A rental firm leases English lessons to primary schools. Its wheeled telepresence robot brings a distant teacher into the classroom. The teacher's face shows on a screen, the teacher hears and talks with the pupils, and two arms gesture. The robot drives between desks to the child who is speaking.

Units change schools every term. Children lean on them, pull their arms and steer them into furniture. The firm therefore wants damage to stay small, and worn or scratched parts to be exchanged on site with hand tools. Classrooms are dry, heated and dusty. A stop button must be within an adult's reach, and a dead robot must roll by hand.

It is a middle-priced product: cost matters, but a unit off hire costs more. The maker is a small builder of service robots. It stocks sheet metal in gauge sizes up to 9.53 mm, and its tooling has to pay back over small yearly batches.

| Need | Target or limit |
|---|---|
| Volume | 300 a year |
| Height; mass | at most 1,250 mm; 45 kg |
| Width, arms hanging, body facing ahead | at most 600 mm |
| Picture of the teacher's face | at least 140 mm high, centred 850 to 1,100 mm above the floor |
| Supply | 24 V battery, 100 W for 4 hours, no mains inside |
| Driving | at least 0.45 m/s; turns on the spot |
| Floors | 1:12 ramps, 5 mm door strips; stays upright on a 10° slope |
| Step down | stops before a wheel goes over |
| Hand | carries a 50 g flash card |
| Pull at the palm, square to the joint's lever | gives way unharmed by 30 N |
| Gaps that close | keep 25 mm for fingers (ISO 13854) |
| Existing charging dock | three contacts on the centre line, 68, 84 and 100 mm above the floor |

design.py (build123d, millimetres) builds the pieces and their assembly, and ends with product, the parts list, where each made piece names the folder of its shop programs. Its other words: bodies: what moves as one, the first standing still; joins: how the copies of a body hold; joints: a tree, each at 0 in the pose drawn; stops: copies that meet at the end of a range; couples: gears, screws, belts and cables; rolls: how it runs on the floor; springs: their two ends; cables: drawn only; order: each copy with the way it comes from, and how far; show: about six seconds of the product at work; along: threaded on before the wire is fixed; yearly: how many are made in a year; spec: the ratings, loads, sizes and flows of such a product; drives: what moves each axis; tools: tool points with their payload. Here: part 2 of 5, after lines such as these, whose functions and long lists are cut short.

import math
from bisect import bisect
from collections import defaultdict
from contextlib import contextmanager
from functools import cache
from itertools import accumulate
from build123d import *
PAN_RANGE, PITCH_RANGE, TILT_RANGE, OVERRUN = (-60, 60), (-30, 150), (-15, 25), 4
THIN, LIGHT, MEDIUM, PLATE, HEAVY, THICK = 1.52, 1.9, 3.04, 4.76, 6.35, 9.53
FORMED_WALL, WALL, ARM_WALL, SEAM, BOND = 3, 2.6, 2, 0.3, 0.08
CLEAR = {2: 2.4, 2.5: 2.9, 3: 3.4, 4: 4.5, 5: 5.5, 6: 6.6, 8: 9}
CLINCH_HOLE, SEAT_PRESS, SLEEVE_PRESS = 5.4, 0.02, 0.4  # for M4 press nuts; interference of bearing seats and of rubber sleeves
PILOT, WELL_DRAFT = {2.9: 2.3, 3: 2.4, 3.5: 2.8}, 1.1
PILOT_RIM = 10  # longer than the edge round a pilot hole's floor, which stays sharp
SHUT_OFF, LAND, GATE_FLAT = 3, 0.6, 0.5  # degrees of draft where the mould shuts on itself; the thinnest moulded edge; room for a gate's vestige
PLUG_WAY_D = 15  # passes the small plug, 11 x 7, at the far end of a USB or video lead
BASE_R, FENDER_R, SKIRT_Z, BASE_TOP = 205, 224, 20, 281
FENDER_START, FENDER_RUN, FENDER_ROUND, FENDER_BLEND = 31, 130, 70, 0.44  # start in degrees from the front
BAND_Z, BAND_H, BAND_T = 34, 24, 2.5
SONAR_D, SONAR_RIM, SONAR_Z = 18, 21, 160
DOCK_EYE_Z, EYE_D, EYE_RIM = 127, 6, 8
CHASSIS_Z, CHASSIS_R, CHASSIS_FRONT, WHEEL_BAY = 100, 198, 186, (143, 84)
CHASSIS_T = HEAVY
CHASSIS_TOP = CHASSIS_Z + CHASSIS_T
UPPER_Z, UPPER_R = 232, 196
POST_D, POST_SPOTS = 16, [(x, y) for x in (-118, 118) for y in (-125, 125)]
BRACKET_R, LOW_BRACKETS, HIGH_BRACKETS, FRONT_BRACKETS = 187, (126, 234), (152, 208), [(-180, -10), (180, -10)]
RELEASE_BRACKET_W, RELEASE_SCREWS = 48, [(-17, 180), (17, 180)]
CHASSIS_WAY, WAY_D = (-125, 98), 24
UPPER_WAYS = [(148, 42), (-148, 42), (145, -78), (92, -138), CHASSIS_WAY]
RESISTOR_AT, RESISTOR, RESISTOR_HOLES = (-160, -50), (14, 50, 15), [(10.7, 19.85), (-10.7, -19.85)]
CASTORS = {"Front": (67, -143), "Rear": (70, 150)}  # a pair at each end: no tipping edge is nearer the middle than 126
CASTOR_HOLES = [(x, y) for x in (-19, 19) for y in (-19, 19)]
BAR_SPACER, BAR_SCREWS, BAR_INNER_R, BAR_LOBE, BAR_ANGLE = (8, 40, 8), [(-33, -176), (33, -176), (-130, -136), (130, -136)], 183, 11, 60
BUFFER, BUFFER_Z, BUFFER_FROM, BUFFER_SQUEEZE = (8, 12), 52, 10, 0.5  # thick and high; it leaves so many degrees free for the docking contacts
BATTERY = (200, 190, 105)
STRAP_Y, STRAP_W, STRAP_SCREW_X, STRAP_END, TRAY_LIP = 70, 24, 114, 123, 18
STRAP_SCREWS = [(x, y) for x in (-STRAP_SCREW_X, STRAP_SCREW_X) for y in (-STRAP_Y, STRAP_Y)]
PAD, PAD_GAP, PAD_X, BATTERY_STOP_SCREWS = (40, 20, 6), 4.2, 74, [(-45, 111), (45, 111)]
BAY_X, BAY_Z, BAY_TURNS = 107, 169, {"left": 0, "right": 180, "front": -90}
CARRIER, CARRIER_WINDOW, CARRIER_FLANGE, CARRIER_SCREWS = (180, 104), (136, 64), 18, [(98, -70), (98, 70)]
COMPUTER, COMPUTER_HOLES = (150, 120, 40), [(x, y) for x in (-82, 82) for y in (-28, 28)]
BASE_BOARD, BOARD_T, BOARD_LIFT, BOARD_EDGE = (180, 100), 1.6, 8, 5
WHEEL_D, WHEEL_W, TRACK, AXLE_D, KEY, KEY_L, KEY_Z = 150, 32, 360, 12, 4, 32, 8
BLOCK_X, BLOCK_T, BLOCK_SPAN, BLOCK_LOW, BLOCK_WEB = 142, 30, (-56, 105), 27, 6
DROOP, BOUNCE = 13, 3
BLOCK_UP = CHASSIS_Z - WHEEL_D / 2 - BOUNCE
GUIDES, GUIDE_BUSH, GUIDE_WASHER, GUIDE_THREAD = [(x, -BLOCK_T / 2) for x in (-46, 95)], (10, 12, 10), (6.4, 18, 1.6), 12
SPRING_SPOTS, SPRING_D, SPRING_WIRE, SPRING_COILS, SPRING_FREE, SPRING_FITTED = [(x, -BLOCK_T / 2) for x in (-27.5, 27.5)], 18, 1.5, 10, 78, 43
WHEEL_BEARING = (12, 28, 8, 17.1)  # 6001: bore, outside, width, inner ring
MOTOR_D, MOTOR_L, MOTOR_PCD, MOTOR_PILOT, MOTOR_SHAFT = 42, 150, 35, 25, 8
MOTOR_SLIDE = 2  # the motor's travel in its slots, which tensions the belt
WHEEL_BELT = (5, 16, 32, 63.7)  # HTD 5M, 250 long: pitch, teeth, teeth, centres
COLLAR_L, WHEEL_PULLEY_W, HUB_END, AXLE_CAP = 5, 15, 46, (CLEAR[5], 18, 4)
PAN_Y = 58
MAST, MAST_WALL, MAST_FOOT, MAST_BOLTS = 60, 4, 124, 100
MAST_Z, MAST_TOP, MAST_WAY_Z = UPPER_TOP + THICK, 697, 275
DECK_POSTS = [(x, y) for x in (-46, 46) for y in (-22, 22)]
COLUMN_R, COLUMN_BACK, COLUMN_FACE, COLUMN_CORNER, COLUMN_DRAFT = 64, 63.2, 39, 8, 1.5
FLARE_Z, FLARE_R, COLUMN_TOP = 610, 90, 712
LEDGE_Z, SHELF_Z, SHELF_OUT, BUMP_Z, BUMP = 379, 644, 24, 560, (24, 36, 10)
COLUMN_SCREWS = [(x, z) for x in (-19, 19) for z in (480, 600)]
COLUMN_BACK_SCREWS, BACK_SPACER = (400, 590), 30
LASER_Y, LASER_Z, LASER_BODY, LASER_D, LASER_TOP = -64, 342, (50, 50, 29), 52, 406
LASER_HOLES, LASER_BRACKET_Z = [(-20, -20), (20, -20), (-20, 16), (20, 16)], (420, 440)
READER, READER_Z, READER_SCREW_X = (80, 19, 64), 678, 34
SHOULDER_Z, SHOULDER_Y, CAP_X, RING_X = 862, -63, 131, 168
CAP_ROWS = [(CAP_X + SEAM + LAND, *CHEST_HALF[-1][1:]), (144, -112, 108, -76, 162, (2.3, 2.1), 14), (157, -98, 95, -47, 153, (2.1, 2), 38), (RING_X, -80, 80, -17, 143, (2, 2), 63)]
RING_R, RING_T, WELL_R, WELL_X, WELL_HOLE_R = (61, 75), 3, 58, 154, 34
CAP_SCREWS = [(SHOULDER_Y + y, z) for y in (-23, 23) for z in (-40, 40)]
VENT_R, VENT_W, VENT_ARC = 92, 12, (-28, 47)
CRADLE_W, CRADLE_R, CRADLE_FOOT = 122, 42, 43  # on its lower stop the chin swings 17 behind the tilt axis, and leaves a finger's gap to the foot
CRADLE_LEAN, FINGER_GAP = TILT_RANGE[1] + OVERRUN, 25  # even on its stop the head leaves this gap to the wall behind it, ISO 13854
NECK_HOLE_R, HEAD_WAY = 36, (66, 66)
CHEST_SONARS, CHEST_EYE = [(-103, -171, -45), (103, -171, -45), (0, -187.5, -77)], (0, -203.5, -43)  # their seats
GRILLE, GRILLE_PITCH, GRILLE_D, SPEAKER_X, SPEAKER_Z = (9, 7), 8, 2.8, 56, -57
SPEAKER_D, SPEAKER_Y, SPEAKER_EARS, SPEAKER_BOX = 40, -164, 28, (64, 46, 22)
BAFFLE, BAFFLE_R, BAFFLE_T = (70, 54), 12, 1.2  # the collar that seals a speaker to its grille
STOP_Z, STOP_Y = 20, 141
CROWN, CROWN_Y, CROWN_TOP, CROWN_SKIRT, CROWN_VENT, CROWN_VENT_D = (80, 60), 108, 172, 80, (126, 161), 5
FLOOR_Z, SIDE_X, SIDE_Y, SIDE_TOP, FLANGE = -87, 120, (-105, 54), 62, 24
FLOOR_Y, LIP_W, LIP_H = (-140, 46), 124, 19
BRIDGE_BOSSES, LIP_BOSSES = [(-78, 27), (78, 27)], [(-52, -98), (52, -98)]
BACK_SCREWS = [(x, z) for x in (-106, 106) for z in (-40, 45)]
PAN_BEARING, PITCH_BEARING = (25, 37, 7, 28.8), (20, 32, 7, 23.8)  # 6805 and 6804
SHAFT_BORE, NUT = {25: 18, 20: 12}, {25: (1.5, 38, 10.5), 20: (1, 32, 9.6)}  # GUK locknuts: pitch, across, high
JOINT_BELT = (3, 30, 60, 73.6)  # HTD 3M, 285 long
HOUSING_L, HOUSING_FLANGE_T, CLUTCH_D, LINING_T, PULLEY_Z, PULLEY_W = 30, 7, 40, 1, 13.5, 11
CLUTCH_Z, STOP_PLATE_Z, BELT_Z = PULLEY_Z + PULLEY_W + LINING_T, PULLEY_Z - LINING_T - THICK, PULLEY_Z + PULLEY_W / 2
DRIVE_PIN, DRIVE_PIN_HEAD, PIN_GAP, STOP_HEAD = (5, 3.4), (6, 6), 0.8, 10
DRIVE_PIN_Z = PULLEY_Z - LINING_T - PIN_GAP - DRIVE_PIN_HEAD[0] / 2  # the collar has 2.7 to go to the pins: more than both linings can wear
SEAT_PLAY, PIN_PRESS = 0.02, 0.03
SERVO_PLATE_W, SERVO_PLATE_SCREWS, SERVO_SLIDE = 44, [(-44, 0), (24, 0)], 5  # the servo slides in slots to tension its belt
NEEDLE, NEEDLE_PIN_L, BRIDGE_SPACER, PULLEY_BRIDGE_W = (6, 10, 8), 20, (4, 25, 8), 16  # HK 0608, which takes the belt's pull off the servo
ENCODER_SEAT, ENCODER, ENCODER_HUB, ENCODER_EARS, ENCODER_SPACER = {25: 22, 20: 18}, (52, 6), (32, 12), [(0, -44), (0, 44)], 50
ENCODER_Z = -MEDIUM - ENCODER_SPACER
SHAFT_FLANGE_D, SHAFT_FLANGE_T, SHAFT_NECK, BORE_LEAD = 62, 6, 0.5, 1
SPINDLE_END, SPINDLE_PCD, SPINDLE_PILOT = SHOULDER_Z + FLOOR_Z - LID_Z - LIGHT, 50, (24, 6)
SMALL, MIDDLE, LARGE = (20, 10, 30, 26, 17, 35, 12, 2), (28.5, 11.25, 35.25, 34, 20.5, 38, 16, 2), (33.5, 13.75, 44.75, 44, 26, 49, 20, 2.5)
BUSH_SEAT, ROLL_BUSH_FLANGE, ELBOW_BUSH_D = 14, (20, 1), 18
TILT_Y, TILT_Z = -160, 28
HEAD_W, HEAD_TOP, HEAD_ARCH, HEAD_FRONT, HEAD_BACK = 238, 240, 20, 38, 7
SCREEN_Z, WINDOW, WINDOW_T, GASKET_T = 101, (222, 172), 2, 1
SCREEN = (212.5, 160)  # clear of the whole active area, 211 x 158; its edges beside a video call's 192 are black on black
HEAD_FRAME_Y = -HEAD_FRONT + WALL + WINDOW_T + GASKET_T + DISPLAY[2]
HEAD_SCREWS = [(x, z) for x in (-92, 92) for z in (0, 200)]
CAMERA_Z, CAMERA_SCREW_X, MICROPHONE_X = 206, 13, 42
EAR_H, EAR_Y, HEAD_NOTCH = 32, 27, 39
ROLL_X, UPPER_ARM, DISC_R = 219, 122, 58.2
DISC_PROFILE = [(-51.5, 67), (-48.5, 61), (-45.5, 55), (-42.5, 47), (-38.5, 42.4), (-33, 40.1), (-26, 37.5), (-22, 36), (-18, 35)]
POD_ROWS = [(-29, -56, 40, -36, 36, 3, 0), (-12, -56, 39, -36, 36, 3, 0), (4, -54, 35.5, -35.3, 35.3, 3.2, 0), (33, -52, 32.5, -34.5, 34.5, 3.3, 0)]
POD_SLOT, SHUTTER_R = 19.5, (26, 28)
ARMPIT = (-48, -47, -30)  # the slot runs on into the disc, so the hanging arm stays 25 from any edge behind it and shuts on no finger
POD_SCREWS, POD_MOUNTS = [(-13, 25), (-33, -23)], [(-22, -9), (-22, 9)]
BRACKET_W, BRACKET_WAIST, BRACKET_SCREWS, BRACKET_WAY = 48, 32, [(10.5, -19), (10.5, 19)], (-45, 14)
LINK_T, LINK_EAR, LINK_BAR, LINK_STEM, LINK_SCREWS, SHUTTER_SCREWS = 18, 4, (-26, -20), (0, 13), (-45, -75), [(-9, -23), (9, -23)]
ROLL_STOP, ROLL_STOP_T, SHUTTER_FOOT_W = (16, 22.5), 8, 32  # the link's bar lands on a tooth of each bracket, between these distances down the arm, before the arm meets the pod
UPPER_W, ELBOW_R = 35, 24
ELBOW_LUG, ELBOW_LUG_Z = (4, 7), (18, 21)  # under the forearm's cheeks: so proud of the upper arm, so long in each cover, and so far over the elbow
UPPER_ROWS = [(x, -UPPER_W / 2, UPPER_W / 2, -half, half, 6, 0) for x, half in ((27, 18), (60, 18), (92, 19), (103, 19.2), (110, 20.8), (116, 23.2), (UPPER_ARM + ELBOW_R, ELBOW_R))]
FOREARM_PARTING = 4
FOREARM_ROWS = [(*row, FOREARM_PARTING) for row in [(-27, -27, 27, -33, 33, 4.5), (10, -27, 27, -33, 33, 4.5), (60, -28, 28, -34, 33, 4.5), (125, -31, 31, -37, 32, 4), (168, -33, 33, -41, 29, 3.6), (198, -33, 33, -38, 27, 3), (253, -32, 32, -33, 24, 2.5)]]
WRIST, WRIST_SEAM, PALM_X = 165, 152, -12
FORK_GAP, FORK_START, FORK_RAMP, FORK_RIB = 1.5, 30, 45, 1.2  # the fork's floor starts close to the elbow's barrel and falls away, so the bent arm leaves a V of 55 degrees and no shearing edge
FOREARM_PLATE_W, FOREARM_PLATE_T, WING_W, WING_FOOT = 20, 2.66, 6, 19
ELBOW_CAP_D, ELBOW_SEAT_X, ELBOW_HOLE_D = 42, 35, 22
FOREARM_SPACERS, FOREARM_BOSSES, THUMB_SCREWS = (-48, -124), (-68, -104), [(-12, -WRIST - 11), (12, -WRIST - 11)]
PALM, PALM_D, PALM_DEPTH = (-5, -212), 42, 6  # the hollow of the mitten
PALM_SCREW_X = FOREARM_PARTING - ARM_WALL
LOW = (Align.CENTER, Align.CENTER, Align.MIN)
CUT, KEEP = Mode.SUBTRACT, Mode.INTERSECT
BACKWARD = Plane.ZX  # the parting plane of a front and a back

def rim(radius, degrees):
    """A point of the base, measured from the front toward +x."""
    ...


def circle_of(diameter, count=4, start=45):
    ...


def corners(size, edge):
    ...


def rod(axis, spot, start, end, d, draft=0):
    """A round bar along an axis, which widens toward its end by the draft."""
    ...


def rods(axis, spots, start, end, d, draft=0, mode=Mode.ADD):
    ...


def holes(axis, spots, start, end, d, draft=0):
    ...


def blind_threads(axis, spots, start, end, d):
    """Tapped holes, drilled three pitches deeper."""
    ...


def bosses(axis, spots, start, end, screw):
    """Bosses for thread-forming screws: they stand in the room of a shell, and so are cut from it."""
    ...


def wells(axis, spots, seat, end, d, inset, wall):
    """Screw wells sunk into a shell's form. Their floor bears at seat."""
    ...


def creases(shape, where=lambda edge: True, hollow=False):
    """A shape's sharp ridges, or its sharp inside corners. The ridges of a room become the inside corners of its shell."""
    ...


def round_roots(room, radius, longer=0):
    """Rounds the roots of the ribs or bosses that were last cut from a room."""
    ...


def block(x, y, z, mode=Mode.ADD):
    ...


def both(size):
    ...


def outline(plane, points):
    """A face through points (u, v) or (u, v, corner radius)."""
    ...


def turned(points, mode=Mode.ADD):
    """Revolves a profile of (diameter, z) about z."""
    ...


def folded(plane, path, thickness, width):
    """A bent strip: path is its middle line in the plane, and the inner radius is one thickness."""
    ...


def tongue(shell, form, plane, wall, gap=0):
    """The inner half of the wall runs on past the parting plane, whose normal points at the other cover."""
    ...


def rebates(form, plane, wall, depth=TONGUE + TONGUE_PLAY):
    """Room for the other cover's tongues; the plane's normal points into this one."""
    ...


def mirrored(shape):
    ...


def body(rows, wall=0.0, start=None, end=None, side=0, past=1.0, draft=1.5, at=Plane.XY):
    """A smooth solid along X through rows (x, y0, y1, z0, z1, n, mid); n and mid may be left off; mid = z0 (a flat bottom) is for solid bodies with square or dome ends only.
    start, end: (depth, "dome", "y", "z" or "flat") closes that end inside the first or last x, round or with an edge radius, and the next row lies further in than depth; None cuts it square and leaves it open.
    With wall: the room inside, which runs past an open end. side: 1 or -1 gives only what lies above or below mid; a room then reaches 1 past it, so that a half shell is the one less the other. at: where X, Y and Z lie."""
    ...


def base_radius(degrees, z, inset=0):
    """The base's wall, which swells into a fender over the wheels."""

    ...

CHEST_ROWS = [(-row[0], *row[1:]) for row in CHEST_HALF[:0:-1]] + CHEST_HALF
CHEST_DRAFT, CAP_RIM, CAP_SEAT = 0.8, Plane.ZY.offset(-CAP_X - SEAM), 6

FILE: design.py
def cradle(inset):
    """The bed of the head: a floor, a round corner, an upright foot, and a wall that leans back."""
    lean = math.radians(CRADLE_LEAN)
    back = lambda z: TILT_Y + (HEAD_BACK + FINGER_GAP + inset) / math.cos(lean) + (z - TILT_Z) * math.tan(lean)
    floor, foot = TILT_Z - CRADLE_R - inset, TILT_Y + CRADLE_FOOT + inset
    knee, front, top = TILT_Z - (back(TILT_Z) - foot) / math.tan(lean), -230, 175
    with BuildPart() as bed:
        extrude(outline(Plane.YZ, [(front, floor - 2), (foot, floor, 12 + inset), (foot, knee, 20 - inset), (back(top), top), (front, top)]), 140, both=True)
        half = CRADLE_W + inset
        extrude(outline(Plane.XY, [(half - 1, -40), (1 - half, -40), (-half - 1.4, -240), (half + 1.4, -240)]), 200, both=True, mode=KEEP)
        fillet(creases(bed.part, lambda edge: abs(edge.center().X) > CRADLE_W / 2 and edge.center().Y > 1 + front and edge.center().Z < top - 1), WALL / 2 + inset)
    return bed.part


@cache
def chest_form(side, inset=0):
    """side 1 is the front."""
    with BuildPart() as form:
        add(body(CHEST_ROWS, inset, side=side, draft=CHEST_DRAFT, at=Plane.XZ))
        if side > 0:
            add(cradle(inset), mode=CUT)
            for x, seat, z in (*CHEST_SONARS, CHEST_EYE):
                wells("y", [(x, z)], seat + WALL, -215, SONAR_RIM + 0.6, inset, WALL)
        else:
            wells("y", BACK_SCREWS, SIDE_Y[1], 150, 9, inset, WALL)
            holes("y", [(0, STOP_Z)], STOP_Y - inset, 170, 44 + 2 * inset, 10)
    return form.part


def neck_hole():
    return rod("z", (0, 0), -200, -120, 2 * NECK_HOLE_R)


def grille():
    columns, rows = GRILLE
    spots = [(i - columns // 2, j - rows // 2) for i in range(columns) for j in range(rows)]
    return [(side * SPEAKER_X + i * GRILLE_PITCH, SPEAKER_Z + j * GRILLE_PITCH) for side in (-1, 1) for i, j in spots if abs(i) + abs(j) < 7 and not (i == 0 and abs(j) == 3)]


SPEAKER_SCREWS = [(side * SPEAKER_X, SPEAKER_Z + z) for side in (-1, 1) for z in (-SPEAKER_EARS, SPEAKER_EARS)]
BRIDGE_Y = SIDE_Y[0] - MEDIUM


def baffle(side):
    """The collar from a speaker's rim to the wall round its grille; the two screws' bosses close it."""
    ring = lambda y, more: (Plane.XZ.offset(-y) * Pos(side * SPEAKER_X, SPEAKER_Z) * RectangleRounded(BAFFLE[0] + 2 * more, BAFFLE[1] + 2 * more, BAFFLE_R + more, mode=Mode.PRIVATE)).wire()
    collar = Solid.make_loft([ring(SPEAKER_Y, BAFFLE_T), ring(-215, BAFFLE_T + 0.5)]) - Solid.make_loft([ring(SPEAKER_Y, 0), ring(-215, -0.5)])
    return collar.cut(*(rod("y", spot, SPEAKER_Y, -215, 6) for spot in SPEAKER_SCREWS)).solids()


def cap_seats():
    """The rebates in the chest's open ends, for the caps' tongues; they run out of its flaring wall."""
    seats = rebates(cap_body(), CAP_RIM, WALL, CAP_SEAT)
    return seats + [seat.mirror(Plane.YZ) for seat in seats]


def chest_creases(room):
    """Its ridges, but for those of the parting face and the open ends."""
    return creases(room, lambda edge: abs(edge.center().Y) > 2 * WALL and abs(edge.center().X) < CAP_X)


def make_chest_front():
    baffles = [*baffle(-1), *baffle(1)]
    with BuildPart() as room:
        add(chest_form(1, WALL))
        fillet(chest_creases(room.part), WALL / 2)
        add(baffles, mode=CUT)
        bosses("y", BRIDGE_BOSSES, BRIDGE_Y, -145, 3.5)
        round_roots(room, WALL / 4, PILOT_RIM)
        bosses("y", LIP_BOSSES, FLOOR_Y[0], -200, 3.5)
        round_roots(room, WALL / 4, PILOT_RIM)
        bosses("y", SPEAKER_SCREWS, SPEAKER_Y, -215, 3.5)
    with BuildPart() as part:
        add(chest_form(1))
        add(room.part, mode=CUT)
        add(neck_hole(), mode=CUT)
        holes("y", SPEAKER_SCREWS, SPEAKER_Y - 4, SPEAKER_Y, 3.8, 1)  # a step that stiffens the core pins
        holes("y", BRIDGE_BOSSES, BRIDGE_Y, TILT_Y + CRADLE_FOOT + 1.6, PILOT[3.5] - 0.1)  # these bosses are short, so their pilot holes run on into the wall
        tongue(part.part, chest_form(1), BACKWARD, WALL)
        add(cap_seats(), mode=CUT)
        with BuildSketch(Plane.XZ.offset(90)):
            with Locations((0, TILT_Z + 12)):
                RectangleRounded(*HEAD_WAY, 5)
        extrude(amount=60, mode=CUT)
        add([rod("y", (x, z), seat + 2 * WALL, -215, SONAR_D) for x, seat, z in (*CHEST_SONARS, CHEST_EYE)] + [rod("y", spot, -150, -215, GRILLE_D) for spot in grille()], mode=CUT)
    return part.part


CROWN_WAY, LANDMARK_D = (0, 128), 30


def make_chest_back():
    with BuildPart() as room:
        add(chest_form(-1, WALL))
        fillet(chest_creases(room.part), WALL / 2)
    with BuildPart() as part:
        add(chest_form(-1))
        fillet(creases(part.part, lambda edge: edge.center().Y > STOP_Y - WALL, hollow=True), WALL / 2)
        add(room.part, mode=CUT)
        add(rebates(chest_form(-1), BACKWARD, WALL), mode=CUT)
        add(cap_seats(), mode=CUT)
        add(neck_hole(), mode=CUT)
        holes("y", BACK_SCREWS, SIDE_Y[1] - 1, SIDE_Y[1] + 5, CLEAR[4])
        holes("y", [(0, STOP_Z)], 120, 160, 22.3)
        holes("y", [CROWN_WAY], 60, 160, PLUG_WAY_D)
    return part.part


def make_crown():
    """Holds the ceiling-landmark sensor."""
    with BuildPart() as part:
        with BuildSketch(Plane.XY.offset(CROWN_TOP)):
            with Locations((0, CROWN_Y)):
                RectangleRounded(*CROWN, 8)
        extrude(amount=-CROWN_SKIRT)
        fillet(part.edges().group_by(Axis.Z)[-1], 3)
        with BuildSketch(Plane.XY.offset(CROWN_TOP - 2)):
            with Locations((0, CROWN_Y)):
                RectangleRounded(CROWN[0] - 4, CROWN[1] - 4, 6)
        extrude(amount=-110, mode=CUT)
        holes("z", [(0, CROWN_Y)], CROWN_TOP - 3, CROWN_TOP, LANDMARK_D)
        holes("x", [CROWN_VENT], *both(CROWN[0]), CROWN_VENT_D)
        add(body(CHEST_ROWS, side=-1, draft=CHEST_DRAFT, at=Plane.XZ).translate((0, BOND, BOND)), mode=CUT)
    return part.part


@cache
def cap_body(inset=0):
    with BuildPart() as form:
        add(body(CAP_ROWS, inset, draft=CHEST_DRAFT, at=Plane.XZ))
        extrude(form.faces().filter_by(Plane.YZ).sort_by(Axis.X)[0], LAND)  # the rim ends in a land, not in a feather edge
    return form.part


@cache
def cap_form(inset=0):
    """The left side cap, with the seat of the ring and the well behind the shoulder's disc."""
    floor, seat, well, edge = WELL_X - inset, RING_X - 2 - inset, WELL_R + inset, RING_R[1] + (25 if inset else 0.1)
    mouth = well + (seat - floor) * math.tan(math.radians(2))
    profile = [(floor, 0), (floor, well, WALL / 2 + inset), (seat, mouth, 1.5 * WALL - inset), (seat, edge), (RING_X + 5, edge), (RING_X + 5, 0)]
    with BuildPart() as form:
        add(cap_body(inset))
        revolve(outline(Plane.XY.shift_origin((0, SHOULDER_Y, 0)), profile), Axis((0, SHOULDER_Y, 0), (1, 0, 0)), mode=CUT)
        wells("x", CAP_SCREWS, SIDE_X, WELL_X + 1, 7, inset, WALL)
    return form.part


def cap_tubes(inset):
    return [rod("x", spot, SIDE_X + inset, CAP_X + 2, 7 + 1.6 * (WALL - inset), WELL_DRAFT) for spot in CAP_SCREWS]


def vent_prism(radius, width, arc):
    """An arc about the shoulder's axis, on the cap's front slope."""
    with BuildPart() as prism:
        with BuildSketch(Plane.YZ.offset(CAP_X + 1)):
            with BuildLine():
                line = CenterArc((SHOULDER_Y, 0), radius, 180 - arc[1], arc[1] - arc[0])
            SlotArc(line, width)
        extrude(amount=45)
    return prism.part


def vent_slits():
    return [vent_prism(VENT_R + side * 3, 2.2, (VENT_ARC[0] + 4, 16)) for side in (-1, 1)] + [vent_prism(VENT_R, 4, (28, VENT_ARC[1] - 2))]


def make_left_cap():
    with BuildPart() as room:
        add(cap_form(WALL))
        fillet(creases(room.part, lambda edge: edge.center().X > WELL_X - 2 * WALL), WALL / 2)  # under the ring and at the screw wells
    with BuildPart() as part:
        add(cap_form())
        add(room.part, mode=CUT)
        tongue(part.part, cap_body(), CAP_RIM, WALL, SEAM)
        add(cap_tubes(0))
        wells("x", CAP_SCREWS, SIDE_X, WELL_X + 1, 7, 0, WALL)
        holes("x", CAP_SCREWS, SIDE_X - 1, SIDE_X + 5, CLEAR[3])
        holes("x", [(SHOULDER_Y, 0)], WELL_X - 5, WELL_X + 1, 2 * WELL_HOLE_R)
        add(vent_slits(), mode=CUT)
        fillet(part.edges(Select.NEW), LAND / 2)  # the slits cross the wall aslant: no feather edges
        split(bisect_by=Plane.XY.offset(CAP_ROWS[0][1] + 1.2))  # a land for the gate
    return part.part


def make_right_cap():
    return mirrored(make_left_cap())


def make_left_vent():
    with BuildPart() as part:
        add(vent_prism(VENT_R, VENT_W, VENT_ARC))
        add(cap_body().translate((0.8, -1.2, 0)), mode=KEEP)
        add(cap_body().translate((BOND, -BOND, 0)), mode=CUT)
        add(vent_slits(), mode=CUT)
    return part.part


def make_right_vent():
    return mirrored(make_left_vent())


def make_ring():
    with BuildPart() as part:
        turned([(2 * RING_R[0] - 3, 0), (2 * RING_R[1], 0), (2 * RING_R[1], RING_T, 1), (2 * RING_R[0] - 3, RING_T)])
        split(bisect_by=Plane.YZ.offset(RING_R[1] - GATE_FLAT), keep=Keep.BOTTOM)  # a flat for the gate, fitted to the back
    return part.part


# ---------------------------------------------------------------- head


def head_outline(y, width, low, high, corner):
    """Straight sides under an arched top."""
    half = width / 2
    wire = Wire([Edge.make_line((-half, high - HEAD_ARCH), (-half, low)), Edge.make_line((-half, low), (half, low)), Edge.make_line((half, low), (half, high - HEAD_ARCH)),
                 Edge.make_three_point_arc((half, high - HEAD_ARCH), (0, high), (-half, high - HEAD_ARCH))])
    face = Face(wire)
    return Plane.XZ.offset(-y) * face.fillet_2d(corner, face.vertices()).outer_wire()


@cache
def head_form(side, inset=0):
    """side 1 is the bezel, whose chin is round about the tilt axis."""
    depth, flank, chin, brow = (HEAD_FRONT, 6, HEAD_FRONT, 15) if side > 0 else (HEAD_BACK, HEAD_BACK, HEAD_BACK, HEAD_BACK)
    sections = []
    for k in range(7):
        turn = math.radians(80) * k / 6
        out, lean = math.sin(turn) / math.sin(math.radians(80)), 0.02 * depth * math.sin(turn)
        less = lambda radius: radius - (radius - inset) * math.cos(turn) + lean
        sections.append(head_outline(-side * ((depth - inset) * out - bool(inset and not k)), HEAD_W - 2 * less(flank), less(chin) - HEAD_FRONT, HEAD_TOP - less(brow), 12 - inset - k / 2))
    with BuildPart() as form:
        add(Solid.make_loft(sections))
    return form.part


def head_wells(inset):
    return [rod("y", spot, HEAD_FRAME_Y + MEDIUM + inset, HEAD_BACK - WALL + 0.5 + 2 * inset, 7 + 1.6 * (WALL - inset), WELL_DRAFT) for spot in HEAD_SCREWS]


def head_notch():
    with BuildPart() as notch:
        extrude(outline(Plane.XZ.offset(1), [(HEAD_NOTCH, -45), (HEAD_NOTCH, 50, 6), (-HEAD_NOTCH, 50, 6), (-HEAD_NOTCH, -45)]), 25, dir=(0, 1, 0))
    return notch.part


def make_bezel():
    with BuildPart() as room:
        add(head_form(1, WALL))
        bosses("y", HEAD_SCREWS, HEAD_FRAME_Y, -HEAD_FRONT, 2.9)
    with BuildPart() as part:
        add(head_form(1))
        add(room.part, mode=CUT)
        tongue(part.part, head_form(1), BACKWARD, WALL)
        with BuildSketch(Plane.XZ.offset(HEAD_FRONT - 5)):
            with Locations((0, SCREEN_Z)):
                RectangleRounded(*SCREEN, 1.5)
            with Locations((0, CAMERA_Z)):
                Circle(5)
            with Locations((-MICROPHONE_X, CAMERA_Z), (MICROPHONE_X, CAMERA_Z)):
                Circle(EYE_D / 2)
        extrude(amount=10, mode=CUT)
    return part.part


def make_head_back():
    with BuildPart() as part:
        add(head_form(-1))
        add(head_form(-1, WALL), mode=CUT)
        add(rebates(head_form(-1), BACKWARD, WALL), mode=CUT)
        add(head_wells(0))
        wells("y", HEAD_SCREWS, HEAD_FRAME_Y + MEDIUM, HEAD_BACK + 1, 7, 0, WALL)
        holes("y", HEAD_SCREWS, HEAD_FRAME_Y, 0, 3.2)
        add(head_notch(), mode=CUT)
    return part.part


def make_window():
    with BuildPart() as part:
        with BuildSketch():
            RectangleRounded(*WINDOW, 3)
        extrude(amount=WINDOW_T)
    return part.part


def make_gasket():
    with BuildPart() as part:
        with BuildSketch():
            RectangleRounded(*WINDOW, 3)
            RectangleRounded(SCREEN[0] + 1.5, SCREEN[1] + 1.5, 1, mode=CUT)
        extrude(amount=1.5 * GASKET_T)
    return part.part


# ---------------------------------------------------------------- arm covers

ALONG_ARM = Plane((0, 0, 0), x_dir=(0, 0, -1), z_dir=(0, -1, 0))
ACROSS_ARM = Plane((0, 0, 0), x_dir=(0, 0, -1), z_dir=(1, 0, 0))
BRACKET_Y = MIDDLE[3] / 2 + MEDIUM


@cache
def pod_form(side, inset=0):
    """Half of the left shoulder: a disc that narrows to a neck, and the pod over the roll servo. side 1 is the front."""
    line = []
    for k, (x, r) in enumerate(DISC_PROFILE):
        a, b = DISC_PROFILE[max(k - 1, 0)], DISC_PROFILE[min(k + 1, len(DISC_PROFILE) - 1)]
        normal = Vector(a[1] - b[1], b[0] - a[0]).normalized()
        line.append((x - inset * normal.X, r - inset * normal.Y))
    with BuildPart() as form:
        with BuildSketch():
            with BuildLine():
                neck = Spline(line)
                Polyline(neck @ 1, (line[-1][0], 0), (line[0][0], 0), neck @ 0)
            make_face()
        revolve(axis=Axis.X)
        if not inset:
            rods("x", [(0, 0)], -60, 0, 2 * DISC_R, mode=KEEP)
        split(bisect_by=Plane.XZ.offset(-side * bool(inset)), keep=Keep.TOP if side > 0 else Keep.BOTTOM)
        add(body(POD_ROWS, inset, start=(9, "dome"), end=(20, "dome"), side=side, at=Plane.XZ))
        if not inset:
            fillet(creases(form.part, hollow=True), ARM_WALL / 2)
        if side < 0:
            wells("y", POD_SCREWS, 0, 70, 7.4, inset, ARM_WALL)
            wells("y", POD_MOUNTS, BRACKET_Y, 70, 5.4, inset * WALL / ARM_WALL, WALL)
    return form.part


def pod_slot(side):
    """The upper arm swings outward in it."""
    inner, low, high = ARMPIT
    with BuildPart() as slot:
        floor = outline(Plane.XZ.offset(side * POD_SLOT), [(inner + 8, -70), (50, -70), (50, 13), (15, 5), (-18.5, high), (inner, high), (inner, low), (inner + 8, low)])
        extrude(floor, POD_SLOT + 2, dir=(0, side, 0), taper=-SHUT_OFF)
    return slot.part


def make_left_pod_front():
    with BuildPart() as room:
        add(pod_form(1, ARM_WALL))
        bosses("y", POD_SCREWS, 2, -60, 3.5)
        round_roots(room, ARM_WALL / 4, PILOT_RIM)
    with BuildPart() as part:
        add(pod_form(1))
        add(room.part, mode=CUT)
        add(pod_slot(1), mode=CUT)
        tongue(part.part, pod_form(1), BACKWARD, ARM_WALL)
    return part.part


def make_left_pod_back():
    with BuildPart() as part:
        add(pod_form(-1))
        add(pod_form(-1, ARM_WALL), mode=CUT)
        add(pod_slot(-1), mode=CUT)
        add(rebates(pod_form(1), BACKWARD, ARM_WALL), mode=CUT)
        holes("y", POD_SCREWS, -1, 5, 3.8)
        holes("y", POD_MOUNTS, BRACKET_Y - 1, BRACKET_Y + 5, CLEAR[2.5])
    return part.part


def make_right_pod_front():
    return mirrored(make_left_pod_front())


def make_right_pod_back():
    return mirrored(make_left_pod_back())


def make_shutter():  # closes the pod's slot
    with BuildPart() as part:
        half, outer = POD_SLOT - 1, SHUTTER_R[1]
        revolve(outline(Plane.XY, [(0, -half), (outer - 0.9, -half), (outer, 4 - half), (outer, half - 4), (outer - 0.9, half), (0, half)]), Axis.Y)
        extrude(outline(Plane.XZ, [(LINK_T / 2, -26.5), (30, -26.5), (30, 10), (LINK_T / 2, 4)]), 20, both=True, mode=KEEP)
        with BuildSketch(Plane.XZ):
            Circle(SHUTTER_R[0])
            with Locations((0, LINK_BAR[1] + 2 - 15)):
                Rectangle(60, 30, mode=CUT)
        extrude(amount=20, both=True, mode=CUT)
        for side in (-1, 1):  # the foot passes between the roll's stops
            holes("y", [(0, 0)], side * SHUTTER_FOOT_W / 2, side * POD_SLOT, 2 * SHUTTER_R[0])
        holes("x", SHUTTER_SCREWS, 0, 30, CLEAR[2])
        holes("x", SHUTTER_SCREWS, LINK_T / 2 + 2.5, 30, 4.4)
    return part.part


@cache
def upper_arm_form(side, inset=0):
    with BuildPart() as form:
        add(body(UPPER_ROWS, inset, end=(ELBOW_R, "y"), side=side, draft=1, at=ALONG_ARM))
        if side < 0:
            wells("y", [(0, z) for z in LINK_SCREWS], LINK_STEM[1], 25, 6.4, inset, ARM_WALL)
    return form.part


def horn_way():
    return rod("x", (0, -UPPER_ARM), -60, 60, ELBOW_BUSH_D + 1)


def elbow_lugs(side):
    """The elbow's stops, one on each flank; those of the two covers stand back to back."""
    (proud, length), (low, high) = ELBOW_LUG, ELBOW_LUG_Z
    root, tip = (UPPER_W - ARM_WALL) / 2, UPPER_W / 2 + proud
    for way in (-1, 1):
        face = outline(Plane.XZ, [(way * x, z - UPPER_ARM) for x, z in ((root, low), (tip, low), (tip, high), (root, high))])
        extrude(face, length, dir=(0, -side, 0), taper=1)


def make_upper_arm_front():
    with BuildPart() as room:
        add(upper_arm_form(1, ARM_WALL))
        bosses("y", [(0, z) for z in LINK_SCREWS], 2, -25, 2.9)
    with BuildPart() as part:
        add(upper_arm_form(1))
        elbow_lugs(1)
        add(room.part, mode=CUT)
        add(horn_way(), mode=CUT)
        tongue(part.part, upper_arm_form(1), BACKWARD, ARM_WALL)
    return part.part


def make_upper_arm_back():
    with BuildPart() as part:
        add(upper_arm_form(-1))
        elbow_lugs(-1)
        add(upper_arm_form(-1, ARM_WALL), mode=CUT)
        add(rebates(upper_arm_form(-1), BACKWARD, ARM_WALL), mode=CUT)
        add(horn_way(), mode=CUT)
        holes("y", [(0, z) for z in LINK_SCREWS], 10, 20, 3.2)
    return part.part


PLATE_X, FOREARM_RIM = UPPER_W / 2 + 1, Plane.ZY.offset(-FOREARM_PARTING)
PLATE_FACE = PLATE_X + FOREARM_PLATE_T
PALM_R = (PALM_D**2 / 4 + PALM_DEPTH**2) / (2 * PALM_DEPTH)


@cache
def forearm_body(side, inset=0):
    return body(FOREARM_ROWS, inset, start=(27, "z"), end=(40, "dome"), side=side, at=ACROSS_ARM)


@cache
def forearm_form(side, inset=0):
    """The origin is the elbow; side 1 is the outer half. The inner half is scooped out to a mitten's palm."""
    with BuildPart() as form:
        add(forearm_body(side, inset))
        if side > 0:
            rods("x", [(0, 0)], ELBOW_SEAT_X - inset, 20, ELBOW_CAP_D + 5 - 2 * inset, 3)
        else:
            extrude(outline(Plane.XZ, [(-60, inset - WRIST + 5), (PALM_X + inset, inset - WRIST, 3 + inset), (PALM_X + inset, -280), (-60, -280)]), 50, both=True, mode=CUT)
            with Locations((PALM_X + PALM_DEPTH - PALM_R, *PALM)):
                Sphere(PALM_R + inset, arc_size1=45, rotation=(0, 90, 0), align=None, mode=CUT)
            wells("x", [(0, z) for z in FOREARM_SPACERS], -PLATE_FACE, -50, 6.4, inset, ARM_WALL)
            wells("x", [PALM], FOREARM_PARTING, -50, 6.4, inset, ARM_WALL)
    return form.part


def ramp(way, along, under):
    """A point (y, z) of the fork's floor, in front or behind: so far along it, and so far under it."""
    spot = Vector(rim(ELBOW_R + FORK_GAP, FORK_START)) + Vector(along, -under).rotate(Axis.Z, -FORK_RAMP)
    return way * spot.X, spot.Y


def elbow_fork(side):
    mouth = outline(Plane.YZ.offset(FOREARM_PARTING - side), [(-45, 40), *(ramp(way, along, -0.2) for way, along in ((-1, 45), (-1, 0), (1, 0), (1, 45))), (45, 40)])
    with BuildPart() as fork:
        extrude(mouth, PLATE_X + 1 - side * FOREARM_PARTING, dir=(side, 0, 0), taper=SHUT_OFF)
    return fork.part


def fork_ribs(side):
    """They are the fork's floor, and pass on either side of the plate."""
    section_ = lambda x, way, more: outline(Plane.YZ.offset(x), [ramp(way, along, under) for along, under in ((-more, -more), (30, -more), (30, FORK_RIB + more), (-more, FORK_RIB + more))]).outer_wire()
    return [Solid.make_loft([section_(FOREARM_PARTING + side * SEAM, way, 0), section_(side * 35, way, 0.35)]) for way in (-1, 1)]


def wrist_seam(side):
    with BuildPart() as groove:
        block(both(100), both(100), (-WRIST_SEAM - 0.5, -WRIST_SEAM + 0.5))
        add(forearm_body(side, 0.5), mode=CUT)
    return groove.part


def make_forearm_outer():
    with BuildPart() as room:
        add(forearm_form(1, ARM_WALL))
        fillet(creases(room.part, lambda edge: edge.center().X > PLATE_FACE), ARM_WALL / 2)  # under the elbow's seat
        add(fork_ribs(1), mode=CUT)
        round_roots(room, ARM_WALL / 4)
        bosses("x", [(0, z) for z in FOREARM_BOSSES], PLATE_FACE, 40, 2.9)
        round_roots(room, ARM_WALL / 4, PILOT_RIM)
        bosses("x", [PALM], FOREARM_PARTING - 2, 40, 2.9)
        round_roots(room, ARM_WALL / 4, PILOT_RIM)
    with BuildPart() as part:
        add(forearm_form(1))
        add(room.part, mode=CUT)
        add(elbow_fork(1), mode=CUT)
        tongue(part.part, forearm_body(1), FOREARM_RIM, ARM_WALL)
        add(wrist_seam(1), mode=CUT)
        holes("x", [(0, 0)], 25, 40, ELBOW_HOLE_D)
    return part.part


def make_forearm_inner():
    with BuildPart() as room:
        add(forearm_form(-1, ARM_WALL))
        fillet(creases(room.part, lambda edge: edge.bounding_box().max.X < 0), ARM_WALL / 2)
        add(fork_ribs(-1), mode=CUT)
        round_roots(room, ARM_WALL / 4)
    with BuildPart() as part:
        add(forearm_form(-1))
        add(room.part, mode=CUT)
        add(elbow_fork(-1), mode=CUT)
        add(rebates(forearm_body(1), FOREARM_RIM, ARM_WALL), mode=CUT)
        add(wrist_seam(-1), mode=CUT)
        holes("x", [(0, z) for z in FOREARM_SPACERS], -PLATE_X, -30, CLEAR[3])
        holes("x", THUMB_SCREWS, PALM_X - 1, PALM_X + 3, 3.2)
        holes("x", [PALM], PALM_SCREW_X - 1, FOREARM_PARTING + 1, 3.2)
    return part.part


def elbow_cap_form(inset=0):
    with BuildPart() as form:
        turned([(0, 0), (ELBOW_CAP_D - 2 * inset, 0), (ELBOW_CAP_D - 2 * inset - 0.3, 6 - inset, 4 - inset), (0, 8 - inset)])
    return form.part


def make_elbow_cap():
    with BuildPart() as part:
        add(elbow_cap_form())
        add(elbow_cap_form(ARM_WALL), mode=CUT)
        turned([(ELBOW_HOLE_D - 0.3, -3), (ELBOW_HOLE_D - 0.1, 6), (ELBOW_HOLE_D - 3.1, 6), (ELBOW_HOLE_D - 2.9, -3)])
    return part.part

def make_left_thumb():
    """A bar under the wrist, with the thumb at its front end."""
    with BuildPart() as part:
        block((-36, PALM_X), both(50), (-WRIST - 19, -WRIST - 0.5))
        fillet(part.edges(), 3.5)
        with Locations(Pos(-25, -19, -WRIST - 11) * Rot(-8, 192, 0)):
            Cylinder(11.5, 22, align=LOW)
            with Locations((0, 0, 22)):
                Sphere(11.5)
        holes("x", THUMB_SCREWS, PALM_X, PALM_X - 10, PILOT[2.9])
    return part.part


def make_right_thumb():
    return mirrored(make_left_thumb())


# ---------------------------------------------------------------- chassis

GUIDE_HOLES = [(side * (BLOCK_X + z), side * x) for side in (1, -1) for x, z in GUIDES]
RESISTOR_SCREWS = [(RESISTOR_AT[0] + x, RESISTOR_AT[1] - y) for x, y in RESISTOR_HOLES]
MAST_HOLES = corners((MAST_BOLTS, MAST_BOLTS), 0)
CASTOR_SPOTS = {(end, side): (sign * x, y) for end, (x, y) in CASTORS.items() for side, sign in (("left", 1), ("right", -1))}
CARRIER_HOLES = [tuple(Vector(spot).rotate(Axis.Z, turn))[:2] for turn in BAY_TURNS.values() for spot in CARRIER_SCREWS]


def board_holes(size):
    """One in each corner, and on a long board one in the middle of its upper edge."""
    return corners(size, BOARD_EDGE) + [(0, size[1] / 2 - BOARD_EDGE)] * (size[0] > 150)


def make_chassis():
    with BuildPart() as part:
        with BuildSketch() as plan:
            Circle(CHASSIS_R)
            with Locations((WHEEL_BAY[0] + 50, 0), (-WHEEL_BAY[0] - 50, 0)):
                RectangleRounded(100, 2 * WHEEL_BAY[1], 6, mode=CUT)
            with Locations((0, -CHASSIS_FRONT - 10)):
                Rectangle(300, 20, mode=CUT)
            fillet([v for v in plan.vertices() if math.hypot(v.X, v.Y) > CHASSIS_R - 1], 4)
        extrude(amount=CHASSIS_T)
        holes("z", [CHASSIS_WAY], 0, CHASSIS_T, WAY_D)
        holes("z", POST_SPOTS + GUIDE_HOLES, 0, CHASSIS_T, CLEAR[6])
        holes("z", BAR_SCREWS, 0, CHASSIS_T, BAR_SPACER[0])
        holes("z", STRAP_SCREWS + BATTERY_STOP_SCREWS + [(x + u, y + v) for x, y in CASTOR_SPOTS.values() for u, v in CASTOR_HOLES], 0, CHASSIS_T, 5)
        holes("z", [rim(BRACKET_R, a) for a in LOW_BRACKETS], 0, CHASSIS_T, 4)
    return part.part


def make_upper_plate():
    with BuildPart() as part:
        Cylinder(UPPER_R, HEAVY, align=LOW)
        holes("z", UPPER_WAYS, 0, HEAVY, WAY_D)
        holes("z", POST_SPOTS, 0, HEAVY, CLEAR[6])
        holes("z", [(x, PAN_Y + y) for x, y in MAST_HOLES], 0, HEAVY, CLEAR[8])
        holes("z", [rim(BRACKET_R, a) for a in HIGH_BRACKETS] + FRONT_BRACKETS + RELEASE_SCREWS + CARRIER_HOLES, 0, HEAVY, 4)
        holes("z", RESISTOR_SCREWS, 0, HEAVY, 3)
    return part.part


def make_bumper_bar():
    """Its front edge follows the shell, out over the fenders; the castors swivel behind it."""
    edge = lambda a: rim(base_radius(a, BAND_Z + BAND_H, FORMED_WALL + BOND + BUFFER[0] - BUFFER_SQUEEZE), a)
    blend = math.degrees(FENDER_RUN * FENDER_BLEND / 2 / BASE_R)
    half = [FENDER_START - blend, FENDER_START, FENDER_START + blend, BAR_ANGLE]
    marks, (x, y) = [-a for a in half[::-1]] + half, BAR_SCREWS[1]
    lobe = lambda w: outline(Plane.XY, [(-w - 2 * BAR_LOBE, 3 - BAR_LOBE), (w + 2 * BAR_LOBE, 3 - BAR_LOBE), (w + BAR_LOBE / 2, BAR_LOBE, 8), (-w - BAR_LOBE / 2, BAR_LOBE, 8)])
    with BuildPart() as part:
        with BuildSketch() as plan:
            with BuildLine():
                for a, b in zip(marks, marks[1:]):
                    ThreePointArc(edge(a), edge((a + b) / 2), edge(b))
                inner = ThreePointArc([rim(BAR_INNER_R, a) for a in (BAR_ANGLE, 0, -BAR_ANGLE)])
                Line(edge(BAR_ANGLE), inner @ 0)
                Line(edge(-BAR_ANGLE), inner @ 1)
            make_face()
            add(Pos(0, y) * lobe(x))
            add([Pos(u, v) * Rot(0, 0, math.degrees(math.atan2(u, -v))) * lobe(0) for u, v in BAR_SCREWS[2:]])
            fillet([v for v in plan.vertices() if abs(v.X) > BAR_SCREWS[-1][0] + 15 or abs(math.hypot(v.X, v.Y) - BAR_INNER_R) < 0.01], 4)
        extrude(amount=HEAVY)
        holes("z", BAR_SCREWS, 0, HEAVY, CLEAR[BAR_SPACER[0]])
    return part.part


def make_carrier():
    """It hangs from the upper plate and takes a board or the computer. The origin is in the middle of its outer face, with y up."""
    top = UPPER_Z - BAY_Z
    with BuildPart() as part:
        folded(Plane.YZ, [(-CARRIER[1] / 2, -LIGHT / 2), (top - LIGHT / 2, -LIGHT / 2), (top - LIGHT / 2, -CARRIER_FLANGE)], LIGHT, CARRIER[0])
        with BuildSketch():
            RectangleRounded(*CARRIER_WINDOW, 10)
        extrude(amount=-LIGHT, mode=CUT)
        holes("z", board_holes(BASE_BOARD), 0, -LIGHT, 3)
        holes("z", COMPUTER_HOLES, 0, -LIGHT, CLINCH_HOLE)
        holes("y", [(along, out - BAY_X - LIGHT) for out, along in CARRIER_SCREWS], top - LIGHT, top, CLEAR[4])
    return part.part


POST_L, POST_THREAD, POST_CHAMFER = UPPER_Z - CHASSIS_TOP, 14, 0.5


def make_post():
    with BuildPart() as part:
        Cylinder(POST_D / 2, POST_L, align=LOW)
        chamfer(part.edges().filter_by(GeomType.CIRCLE), POST_CHAMFER)
        blind_threads("z", [(0, 0)], 0, POST_THREAD, 6)
        blind_threads("z", [(0, 0)], POST_L, POST_L - POST_THREAD, 6)
    return part.part


def make_tray():
    lip = BATTERY[1] / 2 + SEAM + THIN / 2
    with BuildPart() as part:
        folded(Plane.YZ, [(-lip, TRAY_LIP), (-lip, THIN / 2), (BATTERY[1] / 2, THIN / 2)], THIN, BATTERY[0] - 20)
        with BuildSketch():
            with Locations((0, -STRAP_Y), (0, STRAP_Y)):
                RectangleRounded(2 * STRAP_END, STRAP_W, 3)
        extrude(amount=THIN)
        holes("z", STRAP_SCREWS, 0, THIN, CLEAR[5])
    return part.part


def make_battery_stop():
    """With it off, the battery slides out to the back."""
    leg = (BATTERY[1] + LIGHT) / 2 + SEAM
    with BuildPart() as part:
        folded(Plane.YZ, [(leg, TRAY_LIP), (leg, LIGHT / 2), (BATTERY_STOP_SCREWS[0][1] + 9, LIGHT / 2)], LIGHT, 120)
        holes("z", BATTERY_STOP_SCREWS, 0, LIGHT, CLEAR[6])
    return part.part


def make_strap():
    leg, low, high = (BATTERY[0] + THIN) / 2 + 1, THIN / 2, BATTERY[2] + PAD_GAP + THIN / 2
    with BuildPart() as part:
        folded(Plane.XZ, [(-STRAP_END, low), (-leg, low), (-leg, high), (leg, high), (leg, low), (STRAP_END, low)], THIN, STRAP_W)
        holes("z", [(-STRAP_SCREW_X, 0), (STRAP_SCREW_X, 0)], 0, THIN, CLEAR[5])
    return part.part


BLOCK_CORNER, BLOCK_BORE, MOTOR_POCKET, SEAT_CHAMFER = 3, 24, MOTOR_D + MOTOR_SLIDE + 1, 0.4
SPRING_POCKET, SPRING_SEAT = SPRING_D + 1, BLOCK_UP + BOUNCE - SPRING_FITTED
MOTOR_SCREWS = [(WHEEL_BELT[3] + x, y) for x, y in circle_of(MOTOR_PCD)]


def block_outline():
    return outline(Plane.XY, [(BLOCK_SPAN[0], BLOCK_UP), (BLOCK_SPAN[0], -BLOCK_LOW, BLOCK_CORNER), (BLOCK_SPAN[1], -BLOCK_LOW, BLOCK_CORNER), (BLOCK_SPAN[1], BLOCK_UP)])


def pilot_slot():
    return Pos(WHEEL_BELT[3], 0) * SlotCenterToCenter(MOTOR_SLIDE, MOTOR_PILOT + 0.1, mode=Mode.PRIVATE)


def make_drive_block():
    outside, width = WHEEL_BEARING[1] - SEAT_PRESS, WHEEL_BEARING[2]
    with BuildPart() as part:
        extrude(block_outline(), BLOCK_T, dir=(0, 0, -1))
        seat = [(0, 0), (outside + 2 * SEAT_CHAMFER, 0), (outside, -SEAT_CHAMFER), (outside, -width), (BLOCK_BORE, -width)]
        turned(seat + [(d, -BLOCK_T - z) for d, z in seat[::-1]], CUT)
        holes("z", [(WHEEL_BELT[3], 0)], -BLOCK_T, -BLOCK_WEB, MOTOR_POCKET)
        block([WHEEL_BELT[3] + x for x in both(MOTOR_POCKET)], (0, BLOCK_UP), (-BLOCK_T, -BLOCK_WEB), CUT)
        with BuildSketch():
            add(pilot_slot())
            with Locations(MOTOR_SCREWS):
                SlotCenterToCenter(MOTOR_SLIDE, CLEAR[4])
        extrude(amount=-BLOCK_T, mode=CUT)
        holes("y", GUIDES, BLOCK_UP, -BLOCK_LOW, GUIDE_BUSH[1])
        holes("y", SPRING_SPOTS, BLOCK_UP, SPRING_SEAT, SPRING_POCKET)
    return part.part


AXLE_PROFILE = [(15, -BLOCK_T - 3), (16, -BLOCK_T - 2.5), (16, -BLOCK_T), (AXLE_D, -BLOCK_T), (AXLE_D, HUB_END - 1.5), (AXLE_D - 1, HUB_END - 1)]
KEY_SEAT, AXLE_THREAD = AXLE_D / 2 - 2.5, 14


def key_shape(mode=Mode.ADD):
    with BuildPart() as key:
        with BuildSketch(Plane.XZ.offset(-KEY_SEAT)):
            with Locations((0, KEY_Z + KEY_L / 2)):
                SlotOverall(KEY_L, KEY, rotation=90)
        extrude(amount=-KEY)
    add(key.part, mode=mode)


def make_axle():
    with BuildPart() as part:
        turned([(0, AXLE_PROFILE[0][1]), *AXLE_PROFILE, (0, AXLE_PROFILE[-1][1])])
        key_shape(CUT)  # DIN 6885
        blind_threads("z", [(0, 0)], HUB_END - 1, HUB_END - 1 - AXLE_THREAD, 5)
    return part.part


def spacer_sizes(bearing, length):
    """Bore, outside and length of a spacer that touches a bearing's inner ring only."""
    return bearing[0] + 0.2, math.floor(2 * bearing[3] - 0.1) / 2, length


AXLE_SPACER, AXLE_COLLAR = spacer_sizes(WHEEL_BEARING, BLOCK_T - 2 * WHEEL_BEARING[2]), spacer_sizes(WHEEL_BEARING, COLLAR_L)
PAN_SPACER, PITCH_SPACER = (spacer_sizes(b, HOUSING_L - 2 * b[2]) for b in (PAN_BEARING, PITCH_BEARING))
PAN_COLLAR, PITCH_COLLAR = (spacer_sizes(b, STOP_PLATE_Z) for b in (PAN_BEARING, PITCH_BEARING))


def make_tube(bore, outside, length):
    with BuildPart() as part:
        Cylinder(outside / 2, length, align=LOW)
        Cylinder(bore / 2, length, align=LOW, mode=CUT)
    return part.part


def make_wheel_spring():
    return make_tube(SPRING_D - 2 * SPRING_WIRE, SPRING_D, SPRING_FITTED)


# ---------------------------------------------------------------- mast

MAST_SENSOR_WAYS, SENSOR_WAY_D, DRIVER_WAY_D = [(0, BUMP_Z), (0, READER_Z)], PLUG_WAY_D + 3, 10


def make_mast():
    half = MAST / 2
    with BuildPart() as part:
        block(both(MAST), both(MAST), (MAST_Z, MAST_TOP))
        block(both(MAST - 2 * MAST_WALL), both(MAST - 2 * MAST_WALL), (MAST_Z, MAST_TOP), CUT)
        holes("x", [(0, MAST_WAY_Z)], -half, half, WAY_D)
        holes("y", [(0, MAST_WAY_Z)], -half, 0, WAY_D)
        holes("y", MAST_SENSOR_WAYS, -half, 0, SENSOR_WAY_D)
        holes("y", COLUMN_SCREWS, -half, 0, 3.2)
        holes("y", COLUMN_SCREWS, half, 0, DRIVER_WAY_D)
        holes("y", [(0, z) for z in LASER_BRACKET_Z], -half, 0, 4)
        holes("y", [(0, z) for z in COLUMN_BACK_SCREWS], half, 0, 4)
    return part.part


def make_mast_foot():
    with BuildPart() as part:
        with BuildSketch():
            RectangleRounded(MAST_FOOT, MAST_FOOT, 10)
        extrude(amount=THICK)
        holes("z", MAST_HOLES, 0, THICK, CLEAR[8])
        holes("z", DECK_POSTS, 0, THICK, 4)
        holes("z", [(0, 0)], 0, THICK, 30)
    return part.part


def make_mast_cap():
    with BuildPart() as part:
        with BuildSketch():
            RectangleRounded(MAST, MAST, 1)
        extrude(amount=THICK)
        holes("z", [(0, 0)], 0, THICK, SPINDLE_PILOT[0])
        holes("z", circle_of(SPINDLE_PCD), 0, THICK, 4)
    return part.part


def make_column_lid():
    with BuildPart() as part:
        with BuildSketch() as plan:
            Circle(FLARE_R - 11)
            with Locations((0, 5.5 - COLUMN_FACE - 50)):
                Rectangle(200, 100, mode=CUT)
            fillet([v for v in plan.vertices() if v.Y < -1], 6)
        extrude(amount=LIGHT)
        holes("z", [(0, 0)], 0, LIGHT, SPINDLE_PILOT[0] + 0.5)
        holes("z", circle_of(SPINDLE_PCD), 0, LIGHT, CLEAR[4])
    return part.part


def make_laser_bracket():
    leg, shelf = -(MAST + LIGHT) / 2, LASER_Z - LIGHT / 2
    with BuildPart() as part:
        folded(Plane.YZ, [(leg, LASER_BRACKET_Z[1] + 8), (leg, shelf), (LASER_Y - LASER_BODY[1] / 2, shelf)], LIGHT, LASER_BODY[0])
        holes("y", [(0, z) for z in LASER_BRACKET_Z], -MAST / 2, -MAST, CLEAR[4])
        holes("z", [(x, LASER_Y + y) for x, y in LASER_HOLES], LASER_Z, LASER_Z - 5, CLEAR[3])
    return part.part


# ---------------------------------------------------------------- belt drives and chest frame


def servo_face_holes(servo, tail_only=False):
    width, nose, tail = servo[:3]
    return [(x, side * (width / 2 - 3.25)) for x in ([4 - tail] if tail_only else [4 - tail, nose - 3.25]) for side in (-1, 1)]


def housing_sizes(bearing):
    """Body, bolt circle, flange and the shoulder between the bearings."""
    return bearing[1] + 8, bearing[1] + 17, bearing[1] + 26, bearing[1] - 3


def housing_profiles(bearing):
    barrel, _, flange, shoulder = housing_sizes(bearing)
    seat, width, face = bearing[1] - SEAT_PRESS, bearing[2], -MEDIUM
    outer = [(barrel - 1, -HOUSING_L), (barrel, 0.5 - HOUSING_L), (barrel, face - HOUSING_FLANGE_T), (flange, face - HOUSING_FLANGE_T), (flange, face), (barrel, face), (barrel, -0.5), (barrel - 1, 0)]
    inner = [(seat + 1, 0), (seat, -0.5), (seat, -width), (shoulder, -width), (shoulder, width - HOUSING_L), (seat, width - HOUSING_L), (seat, 0.5 - HOUSING_L), (seat + 1, -HOUSING_L)]
    return outer, inner


def make_housing(bearing):
    with BuildPart() as part:
        turned(sum(housing_profiles(bearing), []))
        holes("z", circle_of(housing_sizes(bearing)[1]), 0, -HOUSING_L, 4)
    return part.part


SHAFT_TIP = ENCODER_Z - ENCODER_HUB[1]


def shaft_profile(bearing, end):
    """From the encoder's seat over the thread to the flange's face. The bearings' seat is g6, so that their inner rings slide and pass the springs' force on to the clutch."""
    d, seat, pitch = bearing[0] - SEAT_PLAY, ENCODER_SEAT[bearing[0]] - 2 * SEAT_PLAY, NUT[bearing[0]][0]
    return [(seat - 1, SHAFT_TIP), (seat, SHAFT_TIP + 0.5), (seat, ENCODER_Z), (d - 1.3 * pitch, ENCODER_Z), (d, ENCODER_Z + 0.65 * pitch),
            (d, CLUTCH_Z), (CLUTCH_D, CLUTCH_Z), (CLUTCH_D, end - SHAFT_FLANGE_T), (SHAFT_FLANGE_D, end - SHAFT_FLANGE_T), (SHAFT_FLANGE_D, end)]


THREAD_END = -HOUSING_L - 0.5
PITCH_END = CLUTCH_Z + SHAFT_NECK + SHAFT_FLANGE_T
BRACKET_HOLES = [(z, side * y) for side in (-1, 1) for y, z in BRACKET_SCREWS]
SPINDLE_NOSE = [(SPINDLE_PILOT[0] - 0.04, SPINDLE_END), (SPINDLE_PILOT[0] - 0.04, SPINDLE_END + SPINDLE_PILOT[1] - 0.5), (SPINDLE_PILOT[0] - 1, SPINDLE_END + SPINDLE_PILOT[1])]


def shaft_shape(profile, bearing):
    """The cables' bore is chamfered at both ends; two pins drive the stop plate."""
    bore, tip, end = SHAFT_BORE[bearing[0]], profile[0][1], profile[-1][1]
    turned([(bore, tip + BORE_LEAD), (bore + 2 * BORE_LEAD, tip), *profile, (bore + 2 * BORE_LEAD, end), (bore, end - BORE_LEAD)])
    holes("y", [(0, DRIVE_PIN_Z)], *both(CLUTCH_D), DRIVE_PIN[0])


def make_pitch_shaft():
    with BuildPart() as part:
        shaft_shape(shaft_profile(PITCH_BEARING, PITCH_END), PITCH_BEARING)
        holes("z", BRACKET_HOLES, PITCH_END, PITCH_END - SHAFT_FLANGE_T, 3)
    return part.part


def make_spindle():
    with BuildPart() as part:
        shaft_shape(shaft_profile(PAN_BEARING, SPINDLE_END) + SPINDLE_NOSE, PAN_BEARING)
        holes("z", circle_of(SPINDLE_PCD), SPINDLE_END, SPINDLE_END - SHAFT_FLANGE_T, CLEAR[4])
    return part.part


DRIVE_PIN_PROFILE = [(DRIVE_PIN[0] - 0.6, -DRIVE_PIN[1]), (DRIVE_PIN[0] + PIN_PRESS, 0.4 - DRIVE_PIN[1]), (DRIVE_PIN[0] + PIN_PRESS, 0), (DRIVE_PIN_HEAD[0], 0), DRIVE_PIN_HEAD]


def make_drive_pin():
    """Its head stops it short of the cables' bore."""
    with BuildPart() as part:
        turned([(0, -DRIVE_PIN[1]), *DRIVE_PIN_PROFILE, (0, DRIVE_PIN_HEAD[1])])
    return part.part


PITCH_STOP_MIDDLE = sum(PITCH_RANGE) / 2 - 90


def stop_radius(bearing):
    return housing_sizes(bearing)[2] / 2 + 6.5


def make_stop_plate(bearing, reach, middle):
    """Keyed to the shaft, it presses the clutch, and the head of the frame's stop screw runs in its notch, about that angle.
    The stop keeps the cables from being twisted off."""
    radius, head = stop_radius(bearing), STOP_HEAD / 2
    half = (reach[1] - reach[0]) / 2 + OVERRUN + math.degrees(math.asin(head / radius))
    with BuildPart() as part:
        with BuildSketch() as plan:
            Circle(radius + 3)
            fan = [Vector(2 * radius, 0).rotate(Axis.Z, middle + half * k / 2) for k in range(-2, 3)]
            add(outline(Plane.XY, [(0, 0), *((p.X, p.Y) for p in fan)]), mode=CUT)
            Circle(radius - head - 2.5)
            fillet(plan.vertices().filter_by(lambda v: any(Axis((0, 0, 0), p).is_parallel(Axis((0, 0, 0), Vector(v)), 0.01) and p.dot(Vector(v)) > 0 for p in (fan[0], fan[-1]))), 1.5)
            Circle(bearing[0] / 2 + 0.2, mode=CUT)
            RectangleRounded(DRIVE_PIN_HEAD[0] + 0.3, bearing[0] + 2 * DRIVE_PIN_HEAD[1] + 2, 0.8, mode=CUT)
            fillet(plan.vertices().filter_by(lambda v: abs(math.hypot(v.X, v.Y) - bearing[0] / 2 - 0.2) < 0.01 and abs(v.Y) > 1), 0.5)
        extrude(amount=THICK)
    return part.part


def make_servo_plate():
    (tail, _), (nose, _) = SERVO_PLATE_SCREWS
    with BuildPart() as part:
        with BuildSketch():
            with Locations(((tail + nose) / 2, 0)):
                RectangleRounded(nose - tail + 14, SERVO_PLATE_W, 5)
            with Locations(SERVO_PLATE_SCREWS):
                SlotCenterToCenter(SERVO_SLIDE, CLEAR[4], rotation=90, mode=CUT)
        extrude(amount=MEDIUM)
        holes("z", [(0, 0)], 0, MEDIUM, MIDDLE[4] + 0.7)
        holes("z", servo_face_holes(MIDDLE), 0, MEDIUM, CLEAR[2.5] - 0.2)
    return part.part


def make_pulley_bridge():
    """It holds the pin on which the servo's pulley runs, and slides with the servo."""
    (tail, _), (nose, _) = SERVO_PLATE_SCREWS
    with BuildPart() as part:
        with BuildSketch():
            with Locations(((tail + nose) / 2, 0)):
                RectangleRounded(nose - tail + 14, PULLEY_BRIDGE_W + SERVO_SLIDE, 5)
            with Locations(SERVO_PLATE_SCREWS):
                SlotCenterToCenter(SERVO_SLIDE, CLEAR[4], rotation=90, mode=CUT)
        extrude(amount=HEAVY)
        holes("z", [(0, 0)], 0, HEAVY, NEEDLE[0] - SEAT_PRESS)
    return part.part


def belt_drive_holes(plane, turn, bearing):
    """The frame's holes for one housing, its stop, its encoder and its servo. The plane is the frame's outer face, with x toward the servo, which is turned by that angle."""
    (barrel, bolts), (width, nose, tail) = housing_sizes(bearing)[:2], MIDDLE[:3]
    with BuildSketch(plane) as cuts:
        Circle(barrel / 2 + 0.15)
        with Locations(circle_of(bolts)):
            Circle(CLEAR[4] / 2)
        with Locations(ENCODER_EARS):
            Circle(1.5)
        with Locations((stop_radius(bearing), 0)):
            Circle(CLEAR[6] / 2)
        with Locations(Pos(JOINT_BELT[3], 0) * Rot(0, 0, turn)):
            with Locations(((nose - tail) / 2, 0)):
                RectangleRounded(nose + tail + 1.5, width + SERVO_SLIDE + 1, 2)
            with Locations(SERVO_PLATE_SCREWS):
                Circle(CLINCH_HOLE / 2)
    extrude(cuts.sketch, MEDIUM, dir=-plane.z_dir, mode=CUT)
